A maker of cleaning machines sells to hotels, offices and shops through dealers. Their night staff are short, so they need a battery-powered robot that sweeps, scrubs, vacuums and dust-mops hard floors unattended. It works among furniture and passers-by, crosses carpets between rooms, and meets ramps and open stairs. Cleaners must be able to remove everything that touches the dirt, and rinse it, without tools.

It docks tail-first at the maker's existing station. This has charging contacts 283 and 315 mm above the floor (29.2 V, 5 A), a water nozzle 211 mm high and 74 mm left of the middle, and a drain inlet on the middle line, 130 mm high. Type approval follows IEC 63327.

The maker has an assembly hall, a machine shop and a paint line. It buys from foundries, moulders, sheet-metal shops, rubber and textile converters, extruders and electronics firms.

| Need | Target |
|---|---|
| Volume | 2,000 a year |
| Size over everything | 700 long, 600 wide, 800 mm high at most |
| Dry mass | 60 kg at most |
| Water payload | 31 kg |
| Path | scrubbed 350 mm, dust-mopped 450 mm at least |
| Unswept strip at a wall | 30 mm at most |
| Water | 15 L clean, 12 L dirty at least |
| Scrubbing time | 2.5 h at 24 V, 384 W mean |
| Recharge | 10 h at most |
| Speed | 0.8 m/s at least; from 0.8 m/s, full, it stops short of stairs |
| Ramp | 1:12, full; holds without power |
| Turning | within a 1.1 m corridor |
| Uneven floor | 5 mm up or down |
| Carpet | 15 mm pile, kept dry |
| Works cost | €3,500 at most |

**Design reasoning**

**What 81 kg asks of the wheels**

I aim at 50 kg dry. With 31 kg of water that makes 81 kg, or 795 N. A 1:12 ramp pulls back with 795/12 = 66 N. Tools lying on the floor with an estimated 106 N add about 53 N at a friction of 0.5, so I need 119 N.

To turn in a corridor the robot must spin on the spot, so I use two driven wheels and one caster. A steered wheel would need room to swing through. The axle lies 115 mm behind the middle, and the farthest point, the bumper's foam above the side brush, sweeps a circle of 0.97 m. Two 165 mm hub motors of 6 N m give 2 x 6/0.0825 = 145 N. They need no gearbox, and at 116 rpm they run 1 m/s. Their spring-applied 8 N m brakes hold 194 N with the power off.

The tyres run just outside the 400 mm scrubbed strip, for grip. Each motor shaft is 16 mm with flats 14 mm apart, clamped in an aluminium block 26 mm inboard of the wheel's middle. A 600 N bump bends it with 15.6 N m. Taken as a 14 mm round bar, that is 58 MPa. A 9 mm bore for the lead makes it 70 MPa; doubled for the notch at the flats, that is still under mild steel's 235 MPa.

**Stairs**

Two sensors look down and forward, at the floor 246 mm ahead of the caster's contact. The brakes alone slow 81 kg at 194/81 = 2.4 m/s², so 0.8 m/s takes 133 mm. At 1 m/s it takes 209 mm, which leaves 37 ms to react. That is too little for sensor and brake, so it is held to 0.8 m/s, which leaves 140 ms. If the mass centre is 20 mm behind the middle and 0.35 m up, braking loads the caster with about 450 N of its 490 N. The drive tyres then need a friction of about 0.56. As the mass centre is a guess, the caster needs a higher rating. Backing is the weaker case: the two rear sensors see the floor only 85 mm behind the axle, and full braking leaves only about 20 N on the caster. From 0.8 m/s it would need 133 mm, so the controller holds backing to 0.3 m/s. That takes 19 mm, and the other 66 mm leave 220 ms to react.

**Cleaning in the order the floor passes**

Two disc brushes for a 350 mm path would take about 180 mm of length and would push litter aside. Two 70 mm rollers at 80 mm centres take 150 mm. The front one, with bristles, throws litter into a dust box; the rear one scrubs with cloth. Water falls between them. The body overhangs the rollers by 70 mm a side, so a side brush at the front right corner sweeps to within 7 mm of the body's widest line.

Each roller has a 0.25 N m motor and a toothed belt. The cloth gets 5:1, or 1.25 N m. Even with the whole deck's estimated 66 N on it at a friction of 0.5, it needs 66 x 0.5 x 0.035 = 1.16 N m. That is close: if the measured wet drag is higher, it needs a stronger motor. The bristles need speed more than torque and get 2.5:1. The side brush has a 0.6 N m gearmotor; 5 N of drag at its tips takes 0.35 N m.

Behind the wheels a curved squeegee, 480 mm wide, gathers the water. The dust mop runs all round it and is 510 mm wide.

**Tools that lie on the floor**

A ram fixed rigidly to its tool would lift it off every dip and carry the robot on every hump. So each ram only lifts, and a spring helps the squeegee down. Each tool slides 17 mm on a shoulder screw, and follows the floor 8 mm down and 9 mm up. The 200 N self-locking actuators have ample force for the 66 N deck.

The deck hangs on four 100 mm parallel links. Over the stroke they shift it 1.4 mm fore and aft, which a slot at the ram takes up. The squeegee and mop slide on rods in ball bearings. The full lift is 25 mm: at a ramp's foot the tail sinks 184/12 = 15 mm relative to the floor, so 10 mm remain under the mop.

**Two tanks round one middle**

Side by side, 15 L of clean water would sit 106 mm off centre and shift 15 x 9.81 x 106/448 = 35 N between the wheels as it is used. Instead the clean tank is a horseshoe round the dirty one. Its inside plan averages 530 cm² and is 32.8 cm high: about 17 L. The dirty tank takes about 14 L up to the top of its level probe.

One 250 W, 15 kPa fan draws air through the dirty tank, and a diverter gives its suction to either the squeegee or the roller deck. A float shuts the air off before water reaches the fan. The dirty tank has 5 mm walls against the suction; the clean one has 3.2 mm. How far the dirty tank's flat floor bows has to be worked out. With the air blocked, the lid over the mouth's 193 x 287 mm lip is pulled down with about 0.7 kN, so its dish is 3.6 mm thick and rests on the tank's rim.

**What 2,000 a year pays for**

Stamping dies don't pay at this volume, so the frame is laser-cut and bent: a 3 mm steel chassis with a welded rib, posts, and an aluminium tray and uprights. The tanks are rotationally moulded in HDPE, because the tools are cheap and a closed horseshoe comes out in one piece.

Thermoformed covers would have cheaper tools, but would need their lugs and bosses glued on. I injection-mould the covers in ABS, with draft and lugs along the pull. The wet deck is stainless sheet. One moulded acetal bush serves 17 pivots and slides. Motors, actuators, valves, sensors and controllers are bought.

**Power and wiring**

Scrubbing takes 384 x 2.5 = 960 Wh. Lead-acid at about 35 Wh/kg would weigh 27 kg; the 24 V, 40 Ah lithium pack weighs 8 kg. The stop button opens one relay for the wheels and one for the cleaning motors, and the brakes close.

The controllers stand in a dry bay behind the front shell. Cables drop from there through edged openings, and the roller motors' leads bend as the deck lifts. The lid's cables pass beside its hinge.

**Building and servicing**

The chassis takes its lifts, hoses, battery and fan first. The roller deck is built on a bench and hung from below. Tray, electronics, tanks, skirts, wheels, floor tools, roof, top and lid follow. The front shell and side panels go on last and come off first.

Behind the right door, two thumb screws free the rollers' end cap, and the dust box slides out. The squeegee comes off by one knob and its hose cuff, the mop by two thumb screws, and both slide out backward together. The side brush pulls off a magnet.

**Check against the brief**

- Size: met. 617 mm from side brush to drain spout, 540 wide, 715 high.
- Dry mass: 50 kg is my aim, but it may come nearer 55. To be weighed.
- Payload: the ramp and braking cases above carry 31 kg; the frame is to be load-tested.
- Paths: met, 400 and 510 mm.
- Wall strip: 7 mm plus the steering gap with the wall on the right; to be tested. Missed on the left, at 70 mm: the route must keep walls on the right, or a second brush is needed.
- Water: met, 17 and 14 L. The dirty tank may fill before the clean one is empty, which means an extra trip to the station.
- Scrubbing time: 2.5 h on paper, with no reserve; to be tested. An ageing pack will miss it, so a larger one is needed, of 50 Ah at most to recharge in 10 h.
- Recharge: 40 Ah/5 A = 8 h on paper; the slower end of the charge is to be tested. The pack must be ordered to suit the station's 29.2 V.
- Speed: met, 0.8 m/s. Stopping at stairs: to be tested both ways, since it depends on grip. On paper it takes 133 mm going forward, and 19 of the sensors' 85 mm going backward, where it is held to 0.3 m/s.
- Ramp: met for force, 145 N against 119 N, and 194 N of holding against 66 N. Wet grip is to be tested.
- Turning: met, 0.97 m.
- Uneven floor: met where the floor rises or dips across the whole path, 8 mm down and 9 up. The deck and mop can't tilt, so a hump under one end lifts the other: missed there. Both need a lengthwise pivot like the squeegee's, with 0.7 degrees of rock for 5 mm over 400 mm; it costs the lifted mop 3 mm at one end. Where the pivots go among links, rams and rods has to be worked out. They, and the side brush with only about 5 mm of bend, are to be tested.
- Carpet: the lifted tools clear the pile; the lowest squeegee corner, tilted by a degree, still stands 20 mm up. Drips from the wet cloth, and the side brush, which doesn't lift, are to be tested.
- Station: contacts and water port stand at its heights, and the drain spout 13 mm above its inlet. The spout ends only 4 mm behind the mop, so drips are to be tested.
- Rinsing without tools: partly missed. Rollers, squeegee, mop, side brush, dust box and filter come out by hand, but the dirty tank, the suction hoses and diverter, the drain's valve and hose, and the deck's hood stay in. A nozzle rinses the tank. The tank must lift out through a wider roof and top, and tank, hoses, diverter, drain and deck need couplings that open by hand; their way out and the roof's stiffness have to be worked out.
- IEC 63327: to be tested.
- Cost: not costed, so the €3,500 isn't shown; the parts have to be priced. Cut sheet, rotational moulding, the shared bush and bought drives serve it.

Other weak spots: the bumper moves only 2 mm, so the robot must slow before it touches anything. Near people the controller, by the lidar, holds it to 0.3 m/s and stops it short of them. A longer stroke would run the bumper into the side doors, so its face has a strip of 15 mm foam, just within the 16 mm by which the side brush stands out. The strip ends 240 mm either side of the middle, so that it doesn't widen the body; the corners beyond it are bare. They need foam too, which would make the body 570 mm wide and each wall strip 15 mm wider, so 22 mm on the right. The blow at 0.3 m/s is to be measured. With the fan blocked, the lid may sag onto the filter; the sag has to be calculated, and the dish ribbed if it touches. All electrical peaks together reach about 58 A of the pack's 60 A, so the controllers should keep them from coinciding. The bristle motor's lead bends to about 3.1 times its diameter and needs watching in a life test.

The model that follows doesn't have the pivots, the lift-out tank, the hand couplings, the larger pack, the stronger caster or the corner foam yet; they hold up its release. Three speed limits must be set in the controller before its first run: 0.8 m/s forward, 0.3 m/s backward and 0.3 m/s near people.

design.py (build123d, millimetres) builds the pieces and their assembly, and ends with product, the parts list, where each made piece names the folder of its shop programs. Its other words: bodies: what moves as one, the first standing still; joins: how the copies of a body hold; joints: a tree, each at 0 in the pose drawn; stops: copies that meet at the end of a range; loops: pins that close a linkage; couples: gears, screws, belts and cables; followers: pushed along until they touch; rolls: how it runs on the floor; springs: their two ends; cables: drawn only; order: each copy with the way it comes from, and how far; show: about six seconds of the product at work; along: threaded on before the wire is fixed; carries: the load of its use; yearly: how many are made in a year; spec: the ratings, loads, sizes and flows of such a product; drives: what moves each axis; tools: tool points with their payload. Part 1 of 5:

FILE: design.py
"""Floor cleaning robot: it sweeps, scrubs, vacuums and dust-mops. X is forward, Y its left."""

import math
from functools import cache
from itertools import accumulate

from build123d import *


# Levels above the floor
SKIRT_Z, DOOR_Z, BELT_Z, BUMPER_Z, SLOT_Z, RING_Z, TOP_Z = 34, 113, 166, 208, 246, 640, 681
CHASSIS_Z, CHASSIS_T, TRAY_Z, TRAY_T, LUG_Z, ROOF_Z, ROOF_T = 172, 3, 281, 3, 526, 626, 2
CHASSIS_TOP, TRAY_TOP, ROOF_TOP = CHASSIS_Z + CHASSIS_T, TRAY_Z + TRAY_T, ROOF_Z + ROOF_T
WALL, SEAM, LAP = 3, 0.6, 5
WELL_Z = 635

# Plans: front, rear, half width, front corner radius, rear corner radius; a row begins with its height
FRONT_R, REAR_R, SIDE_R, STATIONS = 850, 2100, 2500, (8, 8, 5, 6, 6)
SHELL = ((165, 299, -261, 268, 110, 92), (640, 251, -247, 248, 98, 90))
CROWN = ((440, 261, -243, 244, 100, 86), (640, 240, -239, 242, 90, 84))
BASE = ((34, 298, -284, 270, 110, 100), (173, 296, -284, 267.6, 108, 100))
TAIL = ((30, -282, 112), (112, -290, 118), (125, -291, 118), (132, -289, 116), (140, -283, 112), (153, -269, 100), (160, -263.5, 94), (168, -260.5, 92), (205, -258, 92))
RING, LID = (244, -243, 246, 94, 87), (167, -198, 203, 66, 62)
LOBE = ((287, -126), (284, -146), (285, -163), (290, -181), (294, -199), (293, -219), (286, -239), (272, -253), (252, -260), (225, -262), (190, -263), (150, -264))
# Heights of the blue shells' upper edge and of the crease below it, station by station from nose to tail
EDGE = (455, 455, 455, 455, 456, 457, 458, 462, 474, 492, 511, 529, 544, 556, 565, 570, 573, 577, 581, 585, 590, 597, 600, 603, 605, 607, 608, *[609] * 7)
CREASE = (413, 413, 413, 413, 414, 415, 416, 418, 424, 438, 458, 480, 502, 520, 533, 539, 541, 545, 549, 553, 558, 562, 565, 567, 569, 570, 571, *[572] * 7)
FRONT_SEAM, REAR_SEAM, BUMPER_SEAM = ((246, 143), (640, 128)), ((166, -157), (640, -149)), ((166, 94), (246, 99))
TAIL_EDGE = ((-150, 594), (-243, 607))
ARCH = ((-88, 34, 70), (-140, 46, 70), (-182, 106, 45), (-330, 112))
DOOR_X, DOOR_GAP, DOOR_PIN, DOOR_MAGNET = (-48, 168), 2, (-37.5, 261.5), (68, 262.5, 104)
BUMPER_TRAVEL, CHAMFER_Z = 2, 173
FOAM_T, FOAM_Y, FOAM_Z = 15, 240, (60, 150)  # the foam on the bumper's face: thickness, half width, lower and upper edge

# Windows and fittings in the skin
EYE_Y, EYE_Z, REAR_EYE_Y, REAR_EYE_Z, EYE_W, EYE_H = 128, 609, 153, 494, 58, 30
EYE_SEAT, REAR_EYE_SEAT, EYE_SCREWS = 221, -229, 76
LENS_Z, LENS_D, LENS_SEAT, REAR_LENS_SEAT, LENS_SCREWS = 478, 19, 245, -239, 32
BROW_CAMERA, BUMPER_CAMERA, CAMERA_SCREWS, CAMERA_SEAT = (257, 0, 600), (281, 0, 193), 104, 14
GRILLE, VENT = (181, 370, 11, 4), (172, 592, 9, 3)  # middle x and z, columns, rows
CONTACT_Z, CONTACT_W, CONTACT_H, PAD_X = (283, 315), 102, 10, -267
PORT_Y, PORT_Z, PORT_X = 74, 211, -263
DOCK_ROLLER = (-259, 80, 139)
SCREEN, HANDLE, STOP_X = (-122, 86, 346), (-178, -132, 120), 126
LIDAR_X = 250

# Lid and tank mouth
HINGE, HINGE_Y, ARM_T, LID_OPEN, LID_FLOOR = (186, 0, 667), 30, 8, 80, 665
DISH_Z, DISH_T, LID_SCREWS = 661, 3.6, ((120, 140), (-50, 185), (-160, 150))  # the dish bears the suction
STRUT_Y, STRUT_FOOT, STRUT_HEAD = 178, (122, 648), (-22, 652)
HEAD_WAY, PLINTH = (150, 0), (122, 110, 4)  # the way for the cables to the lid; rear edge, width and height of the step round it
RIDGE_X, WELL_MARKS = -122, ((140, 140, 6, 6), (140, -140, 6, 6), (151, -118, 4, 26))  # the ridges ahead of the fill caps; shallow sinks in the well's floor
MOUTH_X, MOUTH_Y, MOUTH_R, NECK, NECK_D = -62, 47, 97.5, (-160, 163), 40
NECK_HOLE, WELL_DRAIN, SPIGOT_Z = 45, (-185, -103), 612  # the holes take the tank's scatter of 1%; a tube drains the well to the floor
RIM_SCREWS = [(MOUTH_X + 119 * math.cos(math.radians(a)), s * (MOUTH_Y + 119 * math.sin(math.radians(a)))) for a in (20, 100) for s in (1, -1)]
STRUT_SCREWS = [(STRUT_FOOT[0] + dx, s * (STRUT_Y - 16)) for dx in (-8, 8) for s in (1, -1)]

# Where the skin is fastened
UPRIGHT_X, UPRIGHT_Y, LUG_Y, LUG_PITCH = (121, -140), 216, 229, 25
SKIRT_SCREWS, TAIL_SCREWS = ((-140, 249.5), (-12, 249.5), (72, 249.5)), ((-215, 215), (-243, 130))
CLIP_T = 0.6  # the steel of a clip nut
PANEL_SCREWS, REAR_PEG, PANEL_LUG_Z, HINGE_LUG_Z = ((-28, 249), (47, 249)), (-195, 235), CHASSIS_TOP + CLIP_T, SKIRT_Z - 4.1
VISOR_SCREWS, BAND_SCREWS, TAIL_BAND_SCREW = ((226, 70), (202, 182)), ((-75, 229), (45, 229)), (-225, 135)
BUMPER_SLIDES = ((125, 240), (222, 158))
COVER_SIDE, COVER_SCREW, FRONT_PEG = (155, 252, 240), (258, 105), (238, 70)
SKIRT_LUG_Z, BAND_LUG_Z, BUMPER_RIB = 162, 636, 262
SIDES = (1, -1)
CLINCH_HOLE = {3: 4.2, 4: 5.4, 5: 6.4}  # for self-clinching nuts


# Running gear
AXLE_X, WHEEL_D, WHEEL_W, TRACK, AXLE_D, AXLE_FLATS = -115, 165, 42, 448, 16, 14
BLOCK_Y, BLOCK, BLOCK_BOLTS, CAP_BOLTS = 183, (50, 30), 30, 34
CASTER_X, CASTER_Z, CASTER_D, CASTER_TRAIL, CASTER_BOLTS = 230, 92, 64, 24, (44, 48)
BRUSH, BRUSH_D, BRUSH_PLATE, TUFT_D = (245, -194), 138, 59, 4
BATTERY_X, BATTERY, BATTERY_Z = -120, (130, 268, 122), 44

# Roller deck
ROLLER_X, ROLLER_D, ROLLER_L, CORE_D, HOOD_Y, HOOD_Z, HOOD_X = (5, 85), 70, 400, 50, 201, 76, (-35, 170.5)
ROLLER_Z, PLATE_T, HOOD_T, HOUSING_L, HOUSING_BOLTS, DOG = ROLLER_D / 2, 3, 1.5, 16, 31, 12
TEETH, BELT_TEETH, PITCH, BELT_Y = ((16, 80), (20, 50)), (132, 112), 2, (208.5, 217.5)  # cloth roller, bristle roller; 2 mm pitch toothed belts
FLAT, END_FLOAT, PLUG_L = 0.5, 1.5, 20  # depth of the shafts' flats; the rollers' play at each end, which takes up the welded hood's scatter
# A ram lifts its tool, or goes SINK below the floor's level; the tool then lies on the floor in the middle of its lost motion.
LIFT, SINK, LOST = 25, 8, 17
LINK_L, LINK_X, LINK_Y, LINK_Z, LINK_RISE = 100, 45, 72, (102.5, 132.5), (LIFT - SINK) / 2
HANGER_X = LINK_X + math.sqrt(LINK_L**2 - LINK_RISE**2)
DECK_LIFT, LIFT_PIN_Z, SPRAY, THUMB_SCREWS = (20, 0), 112, (45, 72), ((-12, 88), (104, 88))
BUSH_D, BUSH_L, BUSH_FLANGE = 8, 3.4, 2
LIFT_BLOCK, LIFT_FACE = (16, 20, 13), -13  # the block that slides under the deck's ram, and its face toward the lug
GUARD_Y, GUARD_POSTS, CAP_PINS = 229, ((45, 28), (108, 70)), ((10, 86), (82, 86))
BOX_Z, SILL_Z = 22, 44  # the dust box's floor, under which litter passes, and its sill
FLAP_Z, FLAP_T, FLAP_SCREWS = (4, 22), 2, ((-22, 16), (45, 16), (102, 16))  # rubber skirts; the bristles give 3 mm under the deck's weight

# Squeegee and mop
BLADE_X, BLADE_R, BLADE_Y, SQUEEGEE_Z, BLADE_BOLT_Z, BLADE_BOLT_STEP = -251, 1600, 240, 26, 16, 2.3
MOP_X, MOP_Y, MOP_Z, PAD_T, MOP_POSTS = (-297, -209), 253, 58, 8, ((-279, 115), (-274, 185))
RAISED = 13
on_blade = lambda y: (round(BLADE_X + BLADE_R - math.sqrt(BLADE_R**2 - y * y), 1), y)
SQUEEGEE_RODS, SQUEEGEE_LIFT, MOP_RODS, MOP_LIFT = [(-216, 112), (-216, -112)], (-216, 31), [(-203, 150), (-203, -150)], (-203, -31)
ROD_D, ROD_L, GUIDE_SCREWS, GUIDE_FLANGE, ACTUATOR_SCREWS = 10, 130, 29, 6, ((26, 10), (26, -10))  # LMH10LUU linear bearings
CARRIER_Z, CARRIER_T, TAB_X, RAM_NOSE, ACTUATOR_W = 108, 3, -234.2, 20, 34
ROCK_Z, ROCK, ROCK_PEG_Y, KNOB_L, SQUEEGEE_PORT = 88, 1, 57, 25, on_blade(-60)  # the squeegee rocks on its knob by a degree each way

# Air and water
DUCTS, DUCT_D, SLEEVE_D, SLEEVE_Z, HOSE_Z = ((-215, -72), (68, -102)), 32, 38, (160, 208), 243
INLET, FAN, DRAIN, PIPE_D, PIPE_Z, DRAIN_Z = (MOUTH_X, -102), (MOUTH_X, 102), (-140, 0), 40, (262, 612), 205
FAN_TURN, SPOUT, SPOUT_END = 143, (-271, 0, 143), -303  # the fan's outlet points to the left rear; the drain ends behind the mop
round_fan = lambda r, angle=0: (FAN[0] + r * math.cos(math.radians(FAN_TURN + angle)), FAN[1] + r * math.sin(math.radians(FAN_TURN + angle)))
FAN_EARS, FAN_EAR_R, EXHAUST, SILENCER_Z = (60, 180, 300), 74, round_fan(130), (70, 170)
FAN_FEET, PUMP, VALVES = [round_fan(FAN_EAR_R, a) for a in FAN_EARS], (58, 173), ((68, 235), (-172, PORT_Y))
TANK_Z, TANK_WALL, RECOVERY_WALL, TANK_MOUTH_R, TANK_EDGE, RECOVERY_R, CLEAN = (TRAY_TOP, 618), 3.2, 5, 99, 10, 117, (-205, 125, 212)
TANK_PORTS, PROBES, RINSE_Z = ((-10, 182), (-178, 148)), ((0, 0), (-10, -182)), 585
POSTS = ((-68, 1), (-68, -1), (48, 1), (48, -1))

# Electronics: middle y and z on the rack, and the pitch of the four screws
RACK_X, RACK_T, RACK_Y = 132, 1.5, 200
COMPUTER, POWER_BOARD, WHEEL_DRIVER, BRUSH_DRIVER = (95, 530, 140, 100), (-95, 517), (-100, 375, 140, 80), (95, 375, 140, 80)
BOARD, BOARD_R = (160, 130, 1.6), 3
BOARD_HOLES = [*((u, v) for u in (-75, 75) for v in (-60, 11, 60)), (-28, 11), (20, 11), (-38, -60), (32, -60)]
BOARD_SOCKETS = {"battery": (0, -40), "wheels": (-56, -50), "brushes": (48, -50), "fan": (63, -50), "stop": (-40, 6), "enable": (-17, 6), "wheel stop": (31, 6), "brush stop": (41, 6),
                 "charge": (-34, -51), "sensors": (-28, 31), "screen": (20, 31), "computer": (68, 31)}
BOX_HEIGHTS, SOCKET_L, SOCKET_PITCH = {COMPUTER: 42, WHEEL_DRIVER: 30, BRUSH_DRIVER: 26}, 3, 18
# The keyed round sockets of the cased controllers: face, place along it, and place across it. They are M8, and M12 for power and Ethernet.
M12_SOCKETS = ("lidar", "supply", "left wheel", "right wheel", "cloth", "bristle")
in_row = lambda face, across, *names, first=41: {name: (face, first + SOCKET_PITCH * k, across) for k, name in enumerate(names)}
SOCKETS = {
    COMPUTER: {
        **in_row("front", 490, "probe", "lidar", "bumper camera", "left switch", "CAN", "left cliff", "carpet"), **in_row("front", 570, "screen", "lid switch"),
        **in_row("bottom", 152, "right switch", "right cliff", "right drop", "speaker", "clean probe", "left drop"), **in_row("top", 165, "brow camera", "right sonar"), "left sonar": ("top", EYE_Y, 165),
        **{name: ("left", z, x) for name, z, x in (("left rear sonar", 536, 147), ("rear camera", 552, 147), ("light", 568, 147), ("right rear sonar", 544, 165), ("dock", 560, 165), ("cooler", 526, 165))},
        **{name: ("right", z, 164) for name, z in (("camera", 488), ("enable", 512), ("12 V", 536), ("screen 12 V", 554), ("5 V", 572))},
    },
    WHEEL_DRIVER: {"supply": ("front", -115, 400), "stop": ("front", -60, 400), "right wheel": ("front", -134, 350), "left wheel": ("front", -152, 350), "CAN": ("left", 385, 150)},
    BRUSH_DRIVER: {
        "supply": ("front", 59, 400), "CAN in": ("front", 113, 400), "stop": ("right", 403, 150), "CAN": ("right", 385, 150),
        **in_row("front", 347, "side brush", "pad lift", "drain", "cloth", "rinse", "pump"), **in_row("front", 370, "diverter", "deck lift", "squeegee lift", "bristle", "fan", "spray", first=50),
    },
}
MAIN_SWITCH = (-3, -234)  # behind the right door
SPEAKER, COOLER = (170, 370, 42, 42), (172, 592, 32, 32)
RACK_SCREWS, BUMPER_SWITCH, BUMPER_SPRING = ((147, 130), (147, 45)), (246, 80), (239, 110, 190)
DROP_SENSORS = ((-200, 193), (-200, -193), (198, 178))  # two behind the wheels, for backing; the carpet sensor
CLIFF, CLIFF_TILT, CLIFF_SCREWS = (254, 140, 254), 38, (236, 250)


def box(x0, x1, y0, y1, z0, z1):
    return Solid.make_box(abs(x1 - x0), abs(y1 - y0), abs(z1 - z0), Plane((min(x0, x1), min(y0, y1), min(z0, z1))))


def peg(at, way, d, length, draft=0.0):
    """A round body from a point along a way; with draft it narrows as it goes."""
    plane = Plane(at, z_dir=way)
    return Solid.make_cone(d / 2, d / 2 - length * math.tan(math.radians(draft)), length, plane) if draft else Solid.make_cylinder(d / 2, length, plane)


def outline(corners):
    """A face inside corners (u, v) or (u, v, radius)."""
    points, spans = [Vector(*c[:2]) for c in corners], []
    for before, at, after, corner in zip(points[-1:] + points, points, points[1:] + points[:1], corners):
        a, b, r = (before - at).normalized(), (after - at).normalized(), corner[2] if len(corner) > 2 else 0
        half = math.acos(a.dot(b)) / 2
        spans.append((at + a * r / math.tan(half), at + (a + b).normalized() * (r / math.sin(half) - r), at + b * r / math.tan(half)) if r else (at,))
    edges = []
    for span, following in zip(spans, spans[1:] + spans[:1]):
        edges += [Edge.make_three_point_arc(*span)] if len(span) == 3 else []
        edges += [Edge.make_line(span[-1], following[0])] if (span[-1] - following[0]).length > 1e-5 else []
    face = Face(Wire(edges))
    return face if face.normal_at().Z > 0 else -face


def oblong(u, v, w, h, r=0.0):
    return outline([(u + a * w / 2, v + b * h / 2, r) for a, b in ((-1, -1), (1, -1), (1, 1), (-1, 1))])


def level(axis, at):
    """The plane square to an axis; sketches on it are in (y, z), (x, z) or (x, y)."""
    return {"x": Plane.YZ.offset(at), "y": Plane.XZ.offset(-at), "z": Plane.XY.offset(at)}[axis]


def prism(face, axis, start, end):
    return Solid.extrude(level(axis, start) * face, Vector(*((end - start) * (axis == a) for a in "xyz")))


def tapered(axis, *sections):
    """A ruled body through (place along the axis, face) sections."""
    return Solid.make_loft([(level(axis, at) * face).outer_wire() for at, face in sections], ruled=True)


def plan(front, rear, half, r_front, r_rear, inset=0.0):
    """Stations round a plan of tangent arcs: bowed nose, corner, bowed side, corner, bowed tail, and back on the right."""
    side, nose, tail = Vector(0, half - SIDE_R), Vector(front - FRONT_R, 0), Vector(rear + REAR_R, 0)

    def corner(end, big, r, way):
        a, b, span = big - r, SIDE_R - r, side - end
        along, u = (a * a - b * b + span.length**2) / (2 * span.length), span.normalized()
        return end + u * along + Vector(-u.Y, u.X) * way * math.sqrt(a * a - along * along)

    a, b = corner(nose, FRONT_R, r_front, 1), corner(tail, REAR_R, r_rear, -1)
    turns = [0, *(math.atan2(v.Y, v.X) for v in (a - nose, a - side, b - side, b - tail)), math.pi]
    arcs = zip((nose, a, side, b, tail), (FRONT_R, r_front, SIDE_R, r_rear, REAR_R), turns, turns[1:], STATIONS)
    left = [c + Vector(math.cos(t), math.sin(t)) * (r - inset) for c, r, t0, t1, n in arcs for t in (t0 + (t1 - t0) * k / n for k in range(n))]
    return [*left, Vector(rear + inset, 0), *(Vector(p.X, -p.Y) for p in left[:0:-1])]


def between(rows, at):
    """The sizes of two rows, carried straight on to a place."""
    (a, *first), (b, *second) = rows
    return [u + (v - u) * (at - a) / (b - a) for u, v in zip(first, second)]


def lifted(points, z):
    return [Vector(p.X, p.Y, z) for p in points]


def course(rows, heights, inset=0.0, rise=0.0):
    """Stations on a leaning wall, at one height or at a height for each."""
    heights = [*heights, *heights[-2:0:-1]] if isinstance(heights, tuple) else [heights] * 2 * sum(STATIONS)
    plans = {z: plan(*between(rows, z + rise), inset) for z in set(heights)}
    return [Vector(plans[z][k].X, plans[z][k].Y, z + rise) for k, z in enumerate(heights)]


def skin(*courses):
    """A solid through courses of stations: each is a closed, smooth spline in spans of six stations."""
    count, first = len(courses[0]), courses[0] * 2
    run = [0, *accumulate((b - a).length for a, b in zip(first, first[1:]))]
    marks = [*range(3, count - 1, 6), count + 3]

    def spans(points):
        whole, twice = Edge.make_spline(points, periodic=True, parameters=run[: count + 1]).geom_adaptor(), points * 2
        way = lambda k: Vector(whole.DN(run[k % count], 1))
        return [Edge.make_spline(twice[a : b + 1], [way(a), way(b)], parameters=run[a : b + 1], scale=False) for a, b in zip(marks, marks[1:])]

    rings = [spans(points) for points in courses]
    walls = [Face.make_surface_from_curves(a, b) for low, high in zip(rings, rings[1:]) for a, b in zip(low, high)]
    return Solid(Shell([*walls, Face(Wire(rings[0])), Face(Wire(rings[-1]))]))


def behind(seam, gap, way=-1):
    """All that lies behind (or, with way 1, ahead of) a seam and its gap."""
    ends = [(between(seam, z)[0] - way * gap, z) for z in (-100, 800)]
    return prism(outline([*ends, (way * 500, 800), (way * 500, -100)]), "y", -400, 400)


def trim(front, rear, way):
    """All above (way 1) or below an edge of a tail piece; the edge runs through two (x, z), for its draft."""
    edge = [(x, between((front, rear), x)[0]) for x in (-100, -400)]
    return prism(outline([*edge, (-400, 400 + 500 * way), (-100, 400 + 500 * way)]), "y", -400, 400)


def lug(x, y, z, way, width=18, reach=60, slot=4.5, nose=7, thick=WALL, aside=0):
    """A drafted lug that runs from a screw's place out to a wall, with a slot that is open the other way."""
    section = lambda at: (at, oblong(aside, thick / 2, width + at * 0.035, thick - 0.12 + at * 0.0192))
    body = tapered("x", section(-nose), section(reach))
    if slot:
        half = slot / 2
        body = body.cut(prism(outline([(-nose - 1, half + 0.2), (half, half, half - 0.1), (half, -half, half - 0.1), (-nose - 1, -half - 0.2)]), "z", -1, thick + 1))
    return Plane((x, y, z), x_dir=way, z_dir=(0, 0, 1)) * body


def boss(at, way, length=30, d=6.6, pilot=2.4, depth=None):
    """A screw boss from its face back into a wall, with a cored pilot hole."""
    return peg(at, way, d, length, -0.5).cut(peg(at, way, pilot, depth or length, 0.5 if (depth or length) < 14 else 0.25))


def clipped(features, body):
    return [solid for feature in features for solid in (feature & body).solids()]


def louvre(x, z, columns, rows, y0, y1):
    """Staggered upright slots, 2.2 wide."""
    slots = []
    for c in range(columns):
        count = rows - (c + 1) % 2
        slots += [prism(oblong(x + (c - (columns - 1) / 2) * 4.4, z + (k - (count - 1) / 2) * 14.6, 2.2, 12), "y", y0, y1) for k in range(count)]
    return slots


def moulding(outer, room, far=(), windows=(), side=(), inside=(), jigged=()):
    """A shell: its outer body less trims, windows and the room inside, with lugs, bosses and ribs."""
    with BuildPart() as part:
        add(outer)
        for bodies in (*([body] for body in (*far, *windows[:8])), windows[8:], [room], side):
            if bodies:
                add(list(bodies), mode=Mode.SUBTRACT, clean=False)
        if inside:
            add(list(inside), clean=False)
        if jigged:
            add([peg(*hole) for hole in jigged], mode=Mode.SUBTRACT, clean=False)
    return part.part


def bent(points, t, r=None):
    """The section of a sheet of thickness t, bent to a middle line; the inside radius is t unless given."""
    r = r or t
    line = [Vector(*p) for p in points]
    normals = [Vector(-(b - a).Y, (b - a).X).normalized() for a, b in zip(line, line[1:])]
    sides = {1: [], -1: []}
    for k, p in enumerate(line):
        a, b = normals[max(k - 1, 0)], normals[min(k, len(normals) - 1)]
        for s in sides:
            q, turn = p + (a + b) * (s * t / 2 / (1 + a.dot(b))), a.cross(b).Z * s
            sides[s].append((q.X, q.Y, 0 if abs(turn) < 1e-6 else r if turn > 0 else r + t))
    return outline(sides[1] + sides[-1][::-1])


def holes(points, d, axis="z", start=-900, end=900):
    """Cuts round holes along an axis in the piece that is being built. Threads stand at their major diameter."""
    with BuildSketch(level(axis, start)) as circles:
        with Locations(*points):
            Circle(d / 2)
    extrude(circles.sketch, amount=end - start, dir=[axis == a for a in "xyz"], mode=Mode.SUBTRACT)


def drilled(at, way, d, depth):
    """A blind hole with its drill's point."""
    return Plane(at, z_dir=way) * turned([(0, 0), (d / 2, 0), (d / 2, depth), (0, depth + 0.3 * d)])


def cut(*bodies):
    add(list(bodies), mode=Mode.SUBTRACT)


def turned(corners, about=Axis.Z):
    """A body of revolution from corners (radius, z) or (radius, z, fillet)."""
    return Solid.revolve(Plane.XZ * outline(corners), 360, about)


def tube(outer, inner, z0, z1):
    return turned([(inner / 2, z0), (outer / 2, z0), (outer / 2, z1), (inner / 2, z1)])


def hexagon(flats, z0, z1):
    return prism(outline(circle_of(6, flats / math.sqrt(3))), "z", z0, z1)


def circle_of(count, r, first=0, u=0, v=0):
    return [(u + r * math.cos(math.radians(first + 360 * k / count)), v + r * math.sin(math.radians(first + 360 * k / count))) for k in range(count)]


def both(*points):
    """The points, and their mirror images on the right."""
    return [(x, s * y) for x, y, *_ in points for s in SIDES]


def mirrored(corners):
    return [*corners, *((x, -y, *r) for x, y, *r in corners[::-1])]


def four(u, v, du, dv):
    return [(u + a * du / 2, v + b * dv / 2) for a in SIDES for b in SIDES]


def hose(points, bore, wall, r):
    with BuildPart() as part:
        with BuildLine() as path:
            FilletPolyline(*points, radius=r)
        with BuildSketch(Plane(points[0], z_dir=Vector(points[1]) - Vector(points[0]))):
            Circle(bore / 2 + wall)
            Circle(bore / 2, mode=Mode.SUBTRACT)
        sweep(path=path.line)
    return part.part


# The blue shells


@cache
def shell_outer():
    ledge = course(CROWN, EDGE, 6)
    return skin(course(SHELL, 110), course(SHELL, CREASE), course(CROWN, EDGE, -3.8), ledge, course(CROWN, 700, 30))


@cache
def shell_room(wall=WALL):
    return skin(course(SHELL, 100, wall), course(SHELL, CREASE, wall, -0.4), course(CROWN, EDGE, wall - 3.6, 2), course(CROWN, 720, wall - 3.6))


@cache
def front_shell_form():
    """It hangs on two pegs in the tray, and two screws behind the side panels keep it down."""
    x, (px, py), z = UPRIGHT_X[0] + LUG_PITCH, FRONT_PEG, LUG_Z + CLIP_T
    lugs = [lug(x, s * LUG_Y, z, (1, 0, 0), 32, 80, 0, aside=7 * s) for s in SIDES]
    lugs += [lug(px, s * py, TRAY_TOP + 0.6, (1, 0, 0), slot=0, nose=8) for s in SIDES]
    return dict(
        outer=shell_outer(), room=shell_room(), far=[behind(FRONT_SEAM, SEAM / 2)], windows=[box(0, 400, -300, 300, 0, SLOT_Z)],
        side=louvre(*GRILLE, -300, -225), inside=clipped(lugs, shell_room(1.5)),
        jigged=[((x, s * LUG_Y, z), (0, 0, 1), 5, WALL + 0.1) for s in SIDES] + [((px, s * py, TRAY_TOP + 0.4), (0, 0, 1), 7.5, WALL + 0.4) for s in SIDES],
    )


def make_front_shell():
    return moulding(**front_shell_form())


@cache
def side_panel_form(s):
    """It hangs on two pegs, and two screws from below keep it down."""
    (_, x0), (_, x1) = BUMPER_SEAM
    keep = outline([(between(REAR_SEAM, BELT_Z)[0] + SEAM / 2, BELT_Z), (x0, BELT_Z), (x1, SLOT_Z, 5), (FRONT_SEAM[0][1] - SEAM / 2, SLOT_Z),
                    (FRONT_SEAM[1][1] - SEAM / 2, RING_Z), (REAR_SEAM[1][1] + SEAM / 2, RING_Z)])
    lugs = [lug(x, s * LUG_Y, LUG_Z, (0, s, 0), 17, slot=0, nose=9) for x in UPRIGHT_X] + [lug(x, s * y, PANEL_LUG_Z, (0, s, 0), 12, slot=0) for x, y in PANEL_SCREWS]
    ribs = [lug(-10, s * (between(SHELL, z)[2] - 9), z, (0, s, 0), 200, 12, 0, 2, 1.6) for z in (330, 430)]
    return dict(
        outer=shell_outer() & prism(keep, "y", s * 220, s * 300), room=shell_room(), inside=clipped(lugs + ribs, shell_room(1.5)),
        jigged=[((x, s * LUG_Y, LUG_Z), (0, 0, 1), 8, WALL) for x in UPRIGHT_X] + [((x, s * y, PANEL_LUG_Z), (0, 0, 1), 5, WALL) for x, y in PANEL_SCREWS],
    )


def make_left_panel():
    return moulding(**side_panel_form(1))


def make_right_panel():
    return moulding(**side_panel_form(-1))


def rear_bumps(w):
    """The charging pad, the fill port's boss and the hood of the drain spout; w: how far inside their faces."""
    z = sum(CONTACT_Z) / 2
    pad = tapered("x", (-240, oblong(0, z, 204 - 3 * w, 122 - 3 * w, 34 - w)), (PAD_X + w, oblong(0, z, 152 - w, 70 - w, 12 - w / 2)))
    port = peg((-245, PORT_Y, PORT_Z), (-1, 0, 0), 66 - 2.6 * w, -245 - PORT_X - w, 33)
    spout = tapered("x", (-240, outline([(-38 + w, 120 - w), (38 - w, 120 - w), (31 - w, 240 - w, 8 - w), (-31 + w, 240 - w, 8 - w)])),
                    (-287 + w, outline([(-30 + w, 120 - w), (30 - w, 120 - w), (22 - w, 226 - w, 8 - w), (-22 + w, 226 - w, 8 - w)])))
    return [pad, port, spout]


@cache
def rear_shell_form():
    x, (px, py) = UPRIGHT_X[1] - LUG_PITCH, REAR_PEG
    lugs = [lug(x, s * LUG_Y, LUG_Z, (-1, 0, 0), 32, 80, nose=9, aside=-7 * s) for s in SIDES]
    lugs += [lug(px, s * py, CHASSIS_TOP + 0.2, (-1, 0, 0), slot=0, nose=8) for s in SIDES]
    lugs += [boss((REAR_EYE_SEAT, s * REAR_EYE_Y + dy * EYE_SCREWS / 2, REAR_EYE_Z), (-1, 0, 0)) for s in SIDES for dy in SIDES]
    lugs += [boss((REAR_LENS_SEAT, s * LENS_SCREWS / 2, REAR_EYE_Z), (-1, 0, 0)) for s in SIDES]
    windows = [prism(oblong(s * REAR_EYE_Y, REAR_EYE_Z, EYE_W + 1, EYE_H + 1, EYE_H / 2), "x", -300, -200) for s in SIDES]
    windows += [peg((-300, 0, REAR_EYE_Z), (1, 0, 0), LENS_D, 100), peg((-300, PORT_Y, PORT_Z), (1, 0, 0), 16.4, 100), box(-400, 0, -300, 300, 0, BELT_Z)]
    windows += [prism(oblong(0, z, CONTACT_W + 1, CONTACT_H + 1, 2), "x", -300, PAD_X + 1) for z in CONTACT_Z]
    windows += [peg((-300, s * 38, z), (1, 0, 0), 4.5, 60) for s in SIDES for z in CONTACT_Z]
    return dict(
        outer=shell_outer().fuse(*rear_bumps(0)), room=shell_room().fuse(*rear_bumps(WALL)), far=[behind(REAR_SEAM, SEAM / 2, 1), trim(*TAIL_EDGE, 1)],
        windows=windows, inside=clipped(lugs, shell_room(1.5)), jigged=[((px, s * py, CHASSIS_TOP), (0, 0, 1), 7.5, WALL + 0.4) for s in SIDES],
    )


def make_rear_shell():
    return moulding(**rear_shell_form())


# The black visor and bands, which lap behind the blue shells


@cache
def crown(inset=0.0):
    return skin(course(CROWN, 400 - inset, inset), course(CROWN, 690 + inset, inset))


def over_crown():
    return box(-400, 400, -300, 300, RING_Z - SEAM, 800)


def brow(w):
    """The hood of the camera that looks down at the floor ahead."""
    x, _, z = BROW_CAMERA
    rows = ((z - 17 + 1.4 * w, x - 17, 96), (z + 10 + 0.4 * w, x + 10 - w, 58), (z + 14 - 0.4 * w, x + 10 - w, 57), (z + 42 - 1.3 * w, x - 21, 66))
    return tapered("z", *((h, outline([(200, -half - 42 + w), (tip - 14, -half - 16 + w, 20), (tip, -half + 8 + w / 2, 12), (tip, half - 8 - w / 2, 12), (tip - 14, half + 16 - w, 20), (200, half + 42 - w)])) for h, tip, half in rows))


@cache
def visor_form():
    hem = [(p.X, p.Z - LAP) for p in course(CROWN, EDGE)[7:18]]
    below = prism(outline([(400, EDGE[0] - LAP - 1), (hem[0][0] + 4, EDGE[0] - LAP), *hem, (0, hem[-1][1]), (0, 300), (400, 300)]), "y", -400, 400)
    x, _, z = BROW_CAMERA
    lugs = [lug(lx, s * ly, BAND_LUG_Z, (1, 0, 0), 16, slot=3.4) for lx, ly in VISOR_SCREWS for s in SIDES]
    lugs += [boss((EYE_SEAT - 8 * (dy * s > 0), s * EYE_Y + dy * EYE_SCREWS / 2, EYE_Z), (1, 0, 0), 40) for s in SIDES for dy in SIDES]
    lugs += [boss((LENS_SEAT, s * LENS_SCREWS / 2, LENS_Z), (1, 0, 0)) for s in SIDES]
    lugs += [boss((x - CAMERA_SEAT, s * CAMERA_SCREWS / 2, z + 12), (1, 0, 0), 40) for s in SIDES]
    windows = [prism(oblong(s * EYE_Y, EYE_Z, EYE_W + 1, EYE_H + 1, EYE_H / 2), "x", 200, 300) for s in SIDES]
    windows += [peg((300, 0, LENS_Z), (-1, 0, 0), LENS_D, 100), prism(oblong(0, z + 1, 75, 13, 6.4), "x", 230, 300), over_crown()]
    return dict(
        outer=crown().fuse(brow(0)), room=crown(WALL).fuse(brow(WALL)), far=[behind(FRONT_SEAM, SEAM / 2), below], windows=windows,
        side=louvre(*VENT, 205, 300), inside=clipped(lugs, crown(1.5).fuse(brow(1.5))),
    )


def make_visor():
    return moulding(**visor_form())


@cache
def band_form(s):
    top, (low_front, low_rear) = RING_Z - SEAM, (568, 588)
    keep = outline([(between(REAR_SEAM, low_rear)[0] + SEAM / 2, low_rear), (between(FRONT_SEAM, low_front)[0] - SEAM / 2, low_front),
                    (FRONT_SEAM[1][1] - SEAM / 2, top), (REAR_SEAM[1][1] + SEAM / 2, top)])
    hatch = prism(oblong(-42, 640, 82, 62, 4) - oblong(-42, 640, 79.6, 59.6, 2.8), "y", s * 230, s * 260).cut(crown(0.9))  # the service hatch is a seam only
    slots = [tapered("y", (s * 226, oblong(x, z, 8.8, 24.8, 2)), (s * 256, oblong(x, z, 9.4, 25.4, 2))) for x, z in ((-138, 612), (112, 619))]
    return dict(outer=crown() & prism(keep, "y", s * 220, s * 300), room=crown(WALL), windows=[hatch, *slots],
                inside=clipped([lug(x, s * y, BAND_LUG_Z, (0, s, 0), 16, slot=3.4) for x, y in BAND_SCREWS], crown(1.5)))


def make_left_band():
    return moulding(**band_form(1))


def make_right_band():
    return moulding(**band_form(-1))


def tail_light(grow):
    return tapered("x", *((x, oblong(0, 622, 437 + high + 2 * grow, high + 2 * grow, high / 2 - 0.1 + grow)) for x, high in ((-245, 15.6), (-150, 17.4))))


@cache
def tail_band_form():
    x, y = TAIL_BAND_SCREW
    return dict(outer=crown(), room=crown(WALL), far=[behind(REAR_SEAM, SEAM / 2, 1), tail_light(0.1)], windows=[trim((-149, RING_Z - 0.05), (-240, RING_Z - 0.9), 1), trim((-149, 588), (-240, 589), -1)],
                inside=clipped([lug(x, s * y, BAND_LUG_Z, (-1, 0, 0), 16, slot=3.4) for s in SIDES], crown(1.5)))


def make_tail_band():
    return moulding(**tail_band_form())


@cache
def tail_lens_form():
    chevron = lambda y, s, g: outline([(s * (y + dy), 622 + dz) for dy, dz in ((-4 - 2.1 * g, -5 - g), (0.5 * g, -5 - g), (4 + 1.3 * g, 0), (0.5 * g, 5 + g), (-4 - 2.1 * g, 5 + g), (-1.3 * g, 0))])
    chevrons = [tapered("x", (-245, chevron(y, s, 0.2)), (-200, chevron(y, s, -0.25))) for y in (153, 193) for s in SIDES]
    gauge = [tapered("x", (-245, oblong(27 * k - 13.5, 622, 25, 9, 1.5)), (-235, oblong(27 * k - 13.5, 622, 24.4, 8.4, 1.2))).cut(crown(0.7)) for k in range(-2, 4)]
    return dict(outer=crown() & tail_light(0), room=crown(WALL), windows=chevrons + gauge)


def make_tail_lens():
    return moulding(**tail_lens_form())


# The top ring with the deck under the lid


def ring_top(z, inset):
    """The ring's upper outline, which swells at the rear round the docking window."""
    swell = lambda p: 24 * (p.X < 0) * (1 + math.cos(math.pi * min(max((abs(p.Y) - 28) / 100, 0), 1))) / 2
    return [Vector(p.X - swell(p), p.Y, z) for p in plan(LID[0], LID[1] + 2, *LID[2:], inset - 17)]


def ring_body(w, low):
    return skin(lifted(plan(*RING, w - (RING_Z - low) / 40), low), lifted(plan(*RING, w + 0.4), 652 - 0.45 * w), ring_top(679 - 0.85 * w, 0.6 * w), ring_top(TOP_Z - w, 3 + 0.4 * w))


def well(w):
    x, width, high = PLINTH
    step = lambda g: oblong(x + 40, 0, 80 + 2 * (g - w), width + 2 * (g - w), 8 + g - w)
    plinth = tapered("z", (WELL_Z - 1 - w, step(0.5)), (WELL_Z + high - w, step(0)))
    ridges = [tapered("z", (WELL_Z - 1, oblong(RIDGE_X, s * 195, 4, 54, 1.9)), (WELL_Z + 4, oblong(RIDGE_X, s * 195, 2.4, 52, 1.1))) for s in SIDES if not w]
    return skin(lifted(plan(*LID, -1.7 - w), WELL_Z - w), lifted(plan(*LID, -2.6 - w), TOP_Z + 5 + w)).cut(plinth, *ridges)


def mouth(r):
    return oblong(MOUTH_X, 0, 2 * r, 2 * (r + MOUTH_Y), r)


@cache
def top_ring_form():
    slots = [tapered("z", (600, oblong(150, s * HINGE_Y, 68, 16)), (674, oblong(150, s * HINGE_Y, 62, 12))) for s in SIDES]
    room = ring_body(WALL, 615).fuse(box(-400, 400, -400, 400, 500, RING_Z)).cut(well(WALL)).fuse(*slots)
    screws = RIM_SCREWS + STRUT_SCREWS
    windows = [well(0), prism(mouth(MOUTH_R), "z", 620, 650), peg((*HEAD_WAY, 620), (0, 0, 1), 26, 30)]
    windows += [peg((NECK[0], s * NECK[1], 620), (0, 0, 1), NECK_HOLE, 30) for s in SIDES] + [peg((x, y, 620), (0, 0, 1), 4.5, 30) for x, y in screws] + [peg((*WELL_DRAIN, 620), (0, 0, 1), 4.5, 30)]
    windows += [tapered("z", (WELL_Z - 1, oblong(x, y, dx, dy, dx / 2 - 0.1)), (WELL_Z + 1, oblong(x, y, dx + 0.4, dy + 0.4, dx / 2))) for x, y, dx, dy in WELL_MARKS]
    feet = [boss((x, y, ROOF_TOP), (0, 0, 1), WELL_Z - ROOF_TOP - 2, 9, 4.8) for x, y in screws] + [boss((*WELL_DRAIN, SPIGOT_Z), (0, 0, 1), WELL_Z - SPIGOT_Z - 2, 8, 4.8)]
    bosses = [boss((x, s * y, BAND_LUG_Z + WALL), (0, 0, 1), 40) for x, y in (*VISOR_SCREWS, *BAND_SCREWS, TAIL_BAND_SCREW) for s in SIDES]
    return dict(outer=ring_body(0, 620), room=room, windows=windows, side=[prism(oblong(0, 665, 61, 19, 4), "x", -300, -225)], inside=feet + clipped(bosses, ring_body(1.5, 610)))


def make_top_ring():
    return moulding(**top_ring_form())


# Bumper, skirts and doors


def bumper_course(z, inset):
    """The bumper's plan, with the lobe over the side brush."""
    points = plan(*BASE[1][1:])
    points = [p for p in points if p.Y >= 0 or p.X < 110] + [Vector(*p) for p in LOBE[::-1]] + [p for p in points if -115 < p.Y < 0 and p.X > 0]
    ways = [(b - a).normalized() for a, b in zip(points[-1:] + points, points[1:] + points[:1])]
    return [Vector(p.X - w.Y * inset, p.Y + w.X * inset, z) for p, w in zip(points, ways)]


def bumper_body(w):
    lean = (BASE[0][3] - BASE[1][3]) / (BASE[1][0] - BASE[0][0])
    body = skin(bumper_course(-10 - w, w - lean * (CHAMFER_Z + 10)), bumper_course(CHAMFER_Z - 0.1 * w, w), bumper_course(BUMPER_Z - w, 8 + 0.8 * w))
    x, _, z = BUMPER_CAMERA
    face = Plane((x, 0, z), x_dir=(0, 1, 0), z_dir=(1, 0, 1))
    return body.cut(face * tapered("z", (-w, outline([(-64 - w, -40), (64 + w, -40), (76 + w, 40), (-76 - w, 40)])), (25, outline([(-88 - w, -40), (88 + w, -40), (100 + w, 40), (-100 - w, 40)]))))


def door_face(grow):
    (x0, x1), top = DOOR_X, DOOR_Z + grow
    return outline([(x0 - grow, -60), (x1 + 1.3 * grow + 1.5 * bool(grow), -60), (x1 + 1.3 * grow, top, 8 + grow), (x0 - grow, top, 8 + grow)])


@cache
def bumper_form():
    x, _, z = BUMPER_CAMERA
    inside = []
    for s in SIDES:
        for bx, by in BUMPER_SLIDES:
            inside += [boss((bx, s * by, CHASSIS_TOP + 0.2), (0, 0, 1), 35, 8.4, 3.4), *(tapered("z", (CHASSIS_TOP + 0.2, oblong(bx, s * by + dy, 1.4, 6)), (210, oblong(bx, s * by + dy, 2, 7))) for dy in (-6, 6))]
        inside += [boss((x - 12, s * CAMERA_SCREWS / 2, z - CAMERA_SEAT), (0, 0, 1), 35), tapered("z", (178, oblong(BUMPER_RIB + 1, s * 98, 1.6, 56)), (210, oblong(BUMPER_RIB + 1, s * 98, 2.2, 57)))]
    return dict(
        outer=bumper_body(0), room=bumper_body(WALL), far=[box(-400, 400, -400, 400, -50, SKIRT_Z), prism(door_face(DOOR_GAP), "y", -400, 400)],
        windows=[behind(BUMPER_SEAM, BUMPER_TRAVEL + 0.5), prism(oblong(x - 1, 0, 13, 75, 6.4), "z", 170, 220)], inside=clipped(inside, bumper_body(1.5)),
    )


def make_bumper():
    return moulding(**bumper_form())


def make_bumper_foam():
    """It stands out less than the side brush, and ends within the body's width; 0.05 is left for its adhesive."""
    lean = (BASE[0][3] - BASE[1][3]) / (BASE[1][0] - BASE[0][0])
    face = skin(*(bumper_course(z, lean * (z - CHAMFER_Z) - FOAM_T) for z in FOAM_Z))
    return moulding(face & box(200, 400, -FOAM_Y, FOAM_Y, 0, 200), bumper_body(-0.05))


@cache
def base(inset=0.0):
    return skin(course(BASE, -10 - inset, inset), course(BASE, 215 + inset, inset))


def under_arch():
    return prism(outline([(400, SKIRT_Z), *ARCH, (ARCH[-1][0], -50), (400, -50)]), "y", -400, 400)


def pin_lug(s, z):
    return lug(DOOR_PIN[0], s * DOOR_PIN[1], z, (0, s, 0), 10, 20, 0, 4.5)


def hinge_foot(s):
    """The door's lower bearing, which reaches out from the skirt under the door."""
    (x, y), z = DOOR_PIN, HINGE_LUG_Z
    section = lambda g: outline([(x - 17.5 + g, z + g, 3), (x + 5 - g, z + g), (x + 5 - g, z + 4 - g), (x - 14 - g, z + 4 - g), (x - 14 - g, z + 16 - g), (x - 17.5 + g, z + 16 - g)])
    return tapered("y", (s * (y - 7), section(0.15)), (s * (y + 8), section(0)))


@cache
def skirt_form(s):
    top, (mx, my, mz) = BELT_Z - SEAM, DOOR_MAGNET
    keep = outline([(between(REAR_SEAM, 0)[0] + SEAM / 2, 0), (BUMPER_SEAM[0][1] - 4, 0), (BUMPER_SEAM[0][1] - 4, DOOR_Z), (BUMPER_SEAM[0][1], top), (REAR_SEAM[0][1] + SEAM / 2, top)])
    tab = lambda y0, y1: box(mx - 9, mx + 9, s * y0, s * y1, mz - 8, DOOR_Z + DOOR_GAP + WALL)
    opening = prism(door_face(DOOR_GAP), "y", s * 220, s * 300).cut(tab(200, my))
    lugs = [lug(x, s * y, SKIRT_LUG_Z, (0, s, 0), 16, nose=4) for x, y in SKIRT_SCREWS] + [pin_lug(s, DOOR_Z + 0.1), hinge_foot(s)]
    return dict(
        outer=base() & prism(keep, "y", s * 220, s * 300), room=base(WALL).cut(tab(my - 3.5, 290)), inside=clipped(lugs, base(1.5)),
        windows=[under_arch(), opening, peg((mx, s * (my - 2), mz), (0, s, 0), 8.1, 3)],
        jigged=[((DOOR_PIN[0], s * DOOR_PIN[1], z), (0, 0, way), 3.1, depth) for z, way, depth in ((HINGE_LUG_Z, 1, 4), (DOOR_Z + 3.2, -1, 3.2))],
    )


def make_left_skirt():
    return moulding(**skirt_form(1))


def make_right_skirt():
    return moulding(**skirt_form(-1))


@cache
def door_form(s):
    mx, my, mz = DOOR_MAGNET
    ribs = [tapered("y", (s * 261, oblong(15, z, 80, 1.4)), (s * 270, oblong(15, z, 81, 1.8))) for z in (50, 74, 98)]
    seat = peg((mx, s * my, mz), (0, s, 0), 11.5, 5).cut(peg((mx, s * my, mz), (0, s, 0), 8.1, 5))
    return dict(
        outer=base() & prism(door_face(0), "y", s * 220, s * 300), room=base(WALL), windows=[box(-100, 200, -300, 300, -70, SKIRT_Z)],
        inside=clipped([pin_lug(s, SKIRT_Z + 0.1), pin_lug(s, DOOR_Z - 3.2), seat, *ribs], base(1.5)),
        jigged=[((DOOR_PIN[0], s * DOOR_PIN[1], z), (0, 0, way), 3.3, 3.4) for z, way in ((SKIRT_Z, 1), (DOOR_Z, -1))],
    )


def make_left_door():
    return moulding(**door_form(1))


def make_right_door():
    return moulding(**door_form(-1))


@cache
def tail_body(w):
    """The rear skirt swells into a fender, with two docking pads and the foot of the drain spout."""
    rows = [(z, *between(BASE, z)[:1], rear + 0.4 * w * (135 < z < 160), *between(BASE, z)[2:4], r) for z, rear, r in TAIL]
    body = skin(*(lifted(plan(*row[1:], w), row[0] + w * ((row[0] > 200) - (row[0] < 70))) for row in rows))
    pads = [tapered("x", (-250, oblong(s * 132, 139, 30 - 2 * w, 38 - 2 * w, 5 - w)), (-290 + w, oblong(s * 132, 139, 26 - 2 * w, 34 - 2 * w, 4 - w))) for s in SIDES]
    spout = tapered("x", (-240, oblong(0, 160, 70 - 2 * w, 70 - 2 * w)), (-292 + w, oblong(0, 160, 56 - 2 * w, 64 - 2 * w)))
    return body.fuse(*pads, spout)

@cache
def tail_skirt_form():
    x, y, z = DOCK_ROLLER
    lugs = [lug(lx, s * ly, SKIRT_LUG_Z, (-1, 0, 0), 16) for lx, ly in TAIL_SCREWS for s in SIDES] + [lug(x, s * y, z - WALL - 1, (-1, 0, 0), 40, nose=9) for s in SIDES]
    windows = [under_arch(), trim((-157, BELT_Z - 0.05), (-262, BELT_Z - 1), 1), prism(oblong(0, 143, 36, 20, 4), "x", -320, -260), *(prism(oblong(s * y, z + 19.6, 56, 40), "x", -320, -240) for s in SIDES)]
    return dict(outer=tail_body(0), room=tail_body(WALL), far=[behind(REAR_SEAM, SEAM / 2, 1)], windows=windows, inside=clipped(lugs, tail_body(1.5)))


def make_tail_skirt():
    return moulding(**tail_skirt_form())


# The ceiling of the lidar slot


def cover_plan(w, z):
    lean = (z - 228) * math.tan(math.radians(0.6)) - w
    nose = Pos(284.6 - FRONT_R, 0) * Face(Wire.make_circle(FRONT_R + lean))
    face = (nose & oblong(294 + w / 2 - lean / 2, 0, 400 - w + lean, 2 * (COVER_SIDE[1] - 0.15 + lean))).face()
    return face.fillet_2d(101 - w, [v for v in face.vertices() if v.X > 200])


def cover_body(w):
    floor = prism(outline([(60, 227 + w), (165, 231 + w, 80), (225, 244 + w, 80), (320, 244 + w), (320, 300), (60, 300)]), "y", -300, 300)
    return tapered("z", (220, cover_plan(w, 220)), (262 + w, cover_plan(w, 262 + w))) & floor


@cache
def slot_cover_form():
    (x, y), (sx, sy, sz) = COVER_SCREW, COVER_SIDE
    back = tapered("z", (BUMPER_Z + 1, oblong(95.5, 0, 2, 499)), (229.5, oblong(95.5, 0, 2.6, 500)))
    bosses = [boss((x, s * y, TRAY_Z), (0, 0, -1), TRAY_Z - 246, 8, 4.8) for s in SIDES]
    sights = [prism(oblong(CLIFF[0] + 6, s * CLIFF[1], 14, 12, 3), "z", 240, 250) for s in SIDES]  # for the cliff sensors
    return dict(
        outer=cover_body(0).fuse(back), room=cover_body(2.5), far=[box(-400, 400, -400, 400, 261, 400), prism(outline([(-228, 238, 6), (228, 238, 6), (229, 290), (-229, 290)]), "x", 60, 110)],
        windows=[peg((LIDAR_X, 0, 230), (0, 0, 1), 47, 30), *(peg((x, s * y, 240), (0, 0, 1), 4.52, 10) for s in SIDES), *sights], inside=bosses,
        jigged=[((sx, s * (sy + 0.2), sz), (0, -s, 0), 3.4, 3) for s in SIDES],
    )


def make_slot_cover():
    return moulding(**slot_cover_form())


# The lid


def lid_plan(z, inset):
    return lifted(plan(*LID, inset), z)


@cache
def lid_skin_form():
    (x0, x1, width), (h0, h1, handle) = SCREEN, HANDLE
    windows = [prism(oblong((x0 + x1) / 2, 0, x1 - x0 + 1, width + 1, 2.5), "z", 670, 690), prism(oblong((h0 + h1) / 2, 0, h1 - h0 + 2, handle + 2, 5), "z", 670, 690)]
    bosses = [boss((x, y, LID_FLOOR + 2.5), (0, 0, 1), TOP_Z - WALL - LID_FLOOR - 2, 5.8, 2.3) for x, y in both(*LID_SCREWS)]
    return dict(inside=bosses, outer=skin(lid_plan(TOP_Z - 5, -0.1), lid_plan(TOP_Z - 0.6, 0), lid_plan(TOP_Z, 0.6)), room=box(-400, 400, -400, 400, 600, TOP_Z - WALL), windows=[*windows, peg((STOP_X, 0, 670), (0, 0, 1), 22.3, 20)])


def make_lid_skin():
    return moulding(**lid_skin_form())


FLAP_PIN, FLAP_SPRING, FLAP_DIP, FLAP_POCKET_Z = (HANDLE[0] + 3, 0, 676), -162, 24, 655.3
ARM_SCREWS = both((134, HINGE_Y), (147, HINGE_Y))
HEAD_SCREWS = both(*((STRUT_HEAD[0] + dx, STRUT_Y - 16) for dx in (-8, 8)))


def lid_body(w):
    dish = skin(lid_plan(LID_FLOOR + w, 10 + 0.6 * w), lid_plan(TOP_Z - 5 + 0.3 * w, 1.5 + w), lid_plan(TOP_Z + w, 1.4 + w))
    pocket = lambda g: oblong(-137, 0, 34 - 2 * w + g, 129 - 2 * w + g, 7 - w)
    mouth_dish = tapered("z", (DISH_Z + DISH_T * bool(w), mouth(108 - 0.3 * w)), (LID_FLOOR + 1 + w, mouth(110.5 - 0.6 * w)))
    panel = tapered("z", (LID_FLOOR - 2 + w, oblong(-27, 0, 226 - w, 298 - w, 24 - w / 2)), (LID_FLOOR + 1 + w, oblong(-27, 0, 230 - w, 302 - w, 26 - w / 2)))
    return dish.fuse(mouth_dish, panel, tapered("z", (FLAP_POCKET_Z + 1.2 * w, pocket(0)), (LID_FLOOR + w, pocket(0.4))))


@cache
def lid_tray_form():
    x, _, z = FLAP_PIN
    notch = prism(outline([(x - 2, z - 2, 1.9), (x + 2, z - 2, 1.9), (x + 2.2, 690), (x - 2.2, 690)]), "y", -90, 90)
    cradles = [tapered("z", (LID_FLOOR + 1, oblong(x, s * 63.5, 9, 2)), (TOP_Z - WALL, oblong(x, s * 63.5, 8.6, 1.7))).cut(notch) for s in SIDES]
    windows = [peg((STOP_X, 0, 650), (0, 0, 1), 42, 25), prism(oblong(108, 19, 34, 10, 4), "z", 650, 675), *(peg((px, py, 650), (0, 0, 1), 4.5, 19) for px, py in ARM_SCREWS + HEAD_SCREWS)]
    windows += [peg((px, py, 650), (0, 0, 1), 3.4, 19) for px, py in both(*LID_SCREWS)]
    return dict(outer=lid_body(0), room=lid_body(2.5), far=[box(-400, 400, -400, 400, TOP_Z - WALL, 800)], windows=windows, inside=[*cradles, peg((FLAP_SPRING, 0, DISH_Z + 2), (0, 0, 1), 4, 4.5, 2)])


def make_lid_tray():
    return moulding(**lid_tray_form())


def handle_room():
    x0, x1, width = HANDLE
    return tapered("z", (670, oblong((x0 + x1) / 2, 0, x1 - x0 - 3.8, width - 3.8, 2.1)), (TOP_Z - 2.5, oblong((x0 + x1) / 2, 0, x1 - x0 - 4.2, width - 4.2, 2)))


def make_handle():
    """A sprung flap: fingers push it in and lift the lid by the window's edge."""
    (x0, x1, width), (x, _, z) = HANDLE, FLAP_PIN
    with BuildPart() as part:
        with BuildSketch(level("z", z)):
            add(oblong((x0 + x1) / 2, 0, x1 - x0, width, 4))
        with BuildSketch(level("z", TOP_Z)):
            add(oblong((x0 + x1) / 2, 0, x1 - x0 - 0.2, width - 0.2, 4))
        loft(ruled=True)
        cut(handle_room(), tapered("z", *((TOP_Z + dz, oblong((x0 + x1) / 2, 0, x1 - x0 - 9 + dz, width - 9 + dz, 2.5)) for dz in (-0.5, 0.5))))
        for s in SIDES:
            add([peg((x, s * (width / 2 - 1.5), z), (0, s, 0), 3.6, 8), box(x0 + 11, x0 + 19, s * (width / 2 - 1), s * (width / 2 + 4), z, TOP_Z - WALL)])
        add(peg((FLAP_SPRING, 0, TOP_Z - 2), (0, 0, -1), 4, 3, 2))
    return part.part


def make_hinge_arm():
    """A gooseneck, built about the hinge's axis."""
    floor = LID_FLOOR - HINGE[2]
    with BuildPart() as part:
        with BuildSketch(level("y", -ARM_T / 2)):
            add(outline([(-60, floor), (-27, floor), (-25, -14, 10), (-13, -25, 10), (-5, -26, 3), (-5, 5, 4.9), (5, 5, 4.9), (5, -34, 8), (-16, -34, 20), (-34, -16, 8), (-60, -14, 3)]))
        extrude(amount=-ARM_T)
        holes([(0, 0)], 5.2, "y")
        holes([(x - HINGE[0], 0) for x, y in ARM_SCREWS if y > 0], 4, "z", floor, floor - 20)
    return part.part


HINGE_SCREWS = both((HINGE[0], 9))


def make_hinge_base():
    x, _, z = HINGE
    y = HINGE_Y - ARM_T / 2 - 0.3 - 1
    with BuildPart() as part:
        with BuildSketch(level("x", x - 9)):
            add(bent([(-y, z + 5), (-y, ROOF_TOP + 1), (y, ROOF_TOP + 1), (y, z + 5)], 2))
        extrude(amount=18)
        with BuildSketch(level("y", -40)):
            add(outline([(x - 9, 600), (x + 9, 600), (x + 9, z - 12), (x + 5, z + 4.9, 4), (x - 5, z + 4.9, 4), (x - 9, z - 12)]))
        extrude(amount=-80, mode=Mode.INTERSECT)
        holes([(x, z)], 5.2, "y")
        holes(HINGE_SCREWS, 4.5)
    return part.part


def pin_profile(d, length, groove, width):
    """A pin along z, with an E-clip groove beyond each end of its length."""
    r, g, end = d / 2, groove / 2, length + width + 1.5
    upper = [(r, length), (g, length), (g, length + width), (r, length + width), (r, end - 0.3), (r - 0.3, end), (0, end)]
    return [*((u, length - z) for u, z in upper[::-1]), *upper]


HINGE_PIN, DOOR_PIN_SIZE = (5, 2 * HINGE_Y + ARM_T + 0.4, 4, 0.75), (3, DOOR_Z + 3.2 - HINGE_LUG_Z, 2.3, 0.65)


def make_hinge_pin():
    with BuildPart() as part:
        with BuildSketch(Plane.XZ):
            add(outline(pin_profile(*HINGE_PIN)))
        revolve(axis=Axis.Z)
    return part.part


def make_door_pin():
    with BuildPart() as part:
        with BuildSketch(Plane.XZ):
            add(outline(pin_profile(*DOOR_PIN_SIZE)))
        revolve(axis=Axis.Z)
    return part.part


def strut_bracket(hole):
    """About the pivot's foot; the upright's outer face is y = 0."""
    high = STRUT_FOOT[1] - WELL_Z
    with BuildPart() as part:
        with BuildSketch(level("x", -14)):
            add(bent([(-21, 1.5), (-1.5, 1.5), (-1.5, high + 6)], 3))
        extrude(amount=28)
        with BuildSketch(level("y", -30)):
            add(outline([(-14, -1), (14, -1), (14, 6.5), (6, high + 5.9, 3), (-6, high + 5.9, 3), (-14, 6.5)]))
        extrude(amount=-31, mode=Mode.INTERSECT)
        holes([(0, high)], 4.2, "y")
        holes([(dx, BUSH_L / 2 - 16) for dx in (-8, 8)], hole)
    return part.part


def make_strut_foot():
    return strut_bracket(4.5)


def make_strut_head():
    return strut_bracket(CLINCH_HOLE[4])


# The mouth with its filter


def tank_body(face_at, w):
    """A tank from its plan, with 0.6 degrees of draft and round edges; w: how far inside its faces."""
    z0, z1 = TANK_Z[0] + w, TANK_Z[1] - w
    body = Solid.extrude_taper(Pos(0, 0, z1) * face_at(w), Vector(0, 0, z0 - z1), 0.6)
    return body.fillet(TANK_EDGE - w, [e for e in body.edges() if abs(e.start_point().Z - e.end_point().Z) < 1e-3])


def clean_plan(w):
    """A horseshoe round the recovery tank, open to the rear; beads stiffen its flats."""
    (x0, x1, y), r, gap = CLEAN, RECOVERY_R + 3 + w, 118 + w
    bead = lambda u, flip: [(u + flip * (22 + 0.13 * w), w, 30 - w), (u, 6 + 1.04 * w, 30 + w), (u - flip * (22 + 0.13 * w), w, 30 - w)]
    front, side = [(x1 - d, u, r) for u, d, r in bead(65, -1)], [(u, y - d, r) for u, d, r in bead(30, 1)]
    return outline(mirrored([*front, (x1 - w, y - w, 45 - w), *side, (x0 + w, y - w, 45 - w), (x0 + w, gap, 25 - w), (MOUTH_X - 99 - 0.414 * w, gap, 25 - w), (MOUTH_X - 50 - 0.414 * w, MOUTH_Y + r, 100 + w), (MOUTH_X + r, MOUTH_Y + r, r)]))


@cache
def clean_body(w):
    r, top = NECK_D / 2, TANK_Z[1] - w
    root = [(r + 0.2, 610), (r + 0.2, top), (r - w, top, w)] if w else [(r + 0.1, 610)]
    necks = [turned([(0, 610), *root, (r - w - 0.3, 644 - w, 6.5 - w), (0, 644 - w)]).moved(Pos(x, y)) for x, y in both(NECK)]
    return tank_body(clean_plan, w).fuse(*necks)


@cache
def recovery_body(w):
    return tank_body(lambda w: mouth(RECOVERY_R - w), w)


RINSE_X = MOUTH_X - RECOVERY_R + (TANK_Z[1] - RINSE_Z) * math.tan(math.radians(0.6))
CLEAN_HOLES = [((x, y, TANK_Z[0]), (0, 0, 1), 16, 6) for x, y in (*TANK_PORTS, PROBES[1])] + [((x, y, 644), (0, 0, -1), 26, 5) for x, y in both(NECK)]
RECOVERY_HOLES = [((x, y, TANK_Z[0]), (0, 0, 1), d, 8) for (x, y), d in ((INLET, 48), (FAN, 48), (DRAIN, 28), (PROBES[0], 16))] + [((RINSE_X - 0.5, 0, RINSE_Z), (1, 0, 0), 16, 9)]


def make_clean_tank():
    with BuildPart() as part:
        add(clean_body(0))
        cut(clean_body(TANK_WALL), *(peg(*hole) for hole in CLEAN_HOLES))
    return part.part


def make_recovery_tank():
    with BuildPart() as part:
        add(recovery_body(0))
        cut(recovery_body(RECOVERY_WALL), prism(mouth(TANK_MOUTH_R), "z", TANK_Z[1] - 8, 700), *(peg(*hole) for hole in RECOVERY_HOLES))
    return part.part


def make_lid_gasket():
    with BuildPart() as part:
        with BuildSketch():
            add(mouth(MOUTH_R + 10) - mouth(MOUTH_R - 0.5))
        extrude(amount=6)
    return part.part
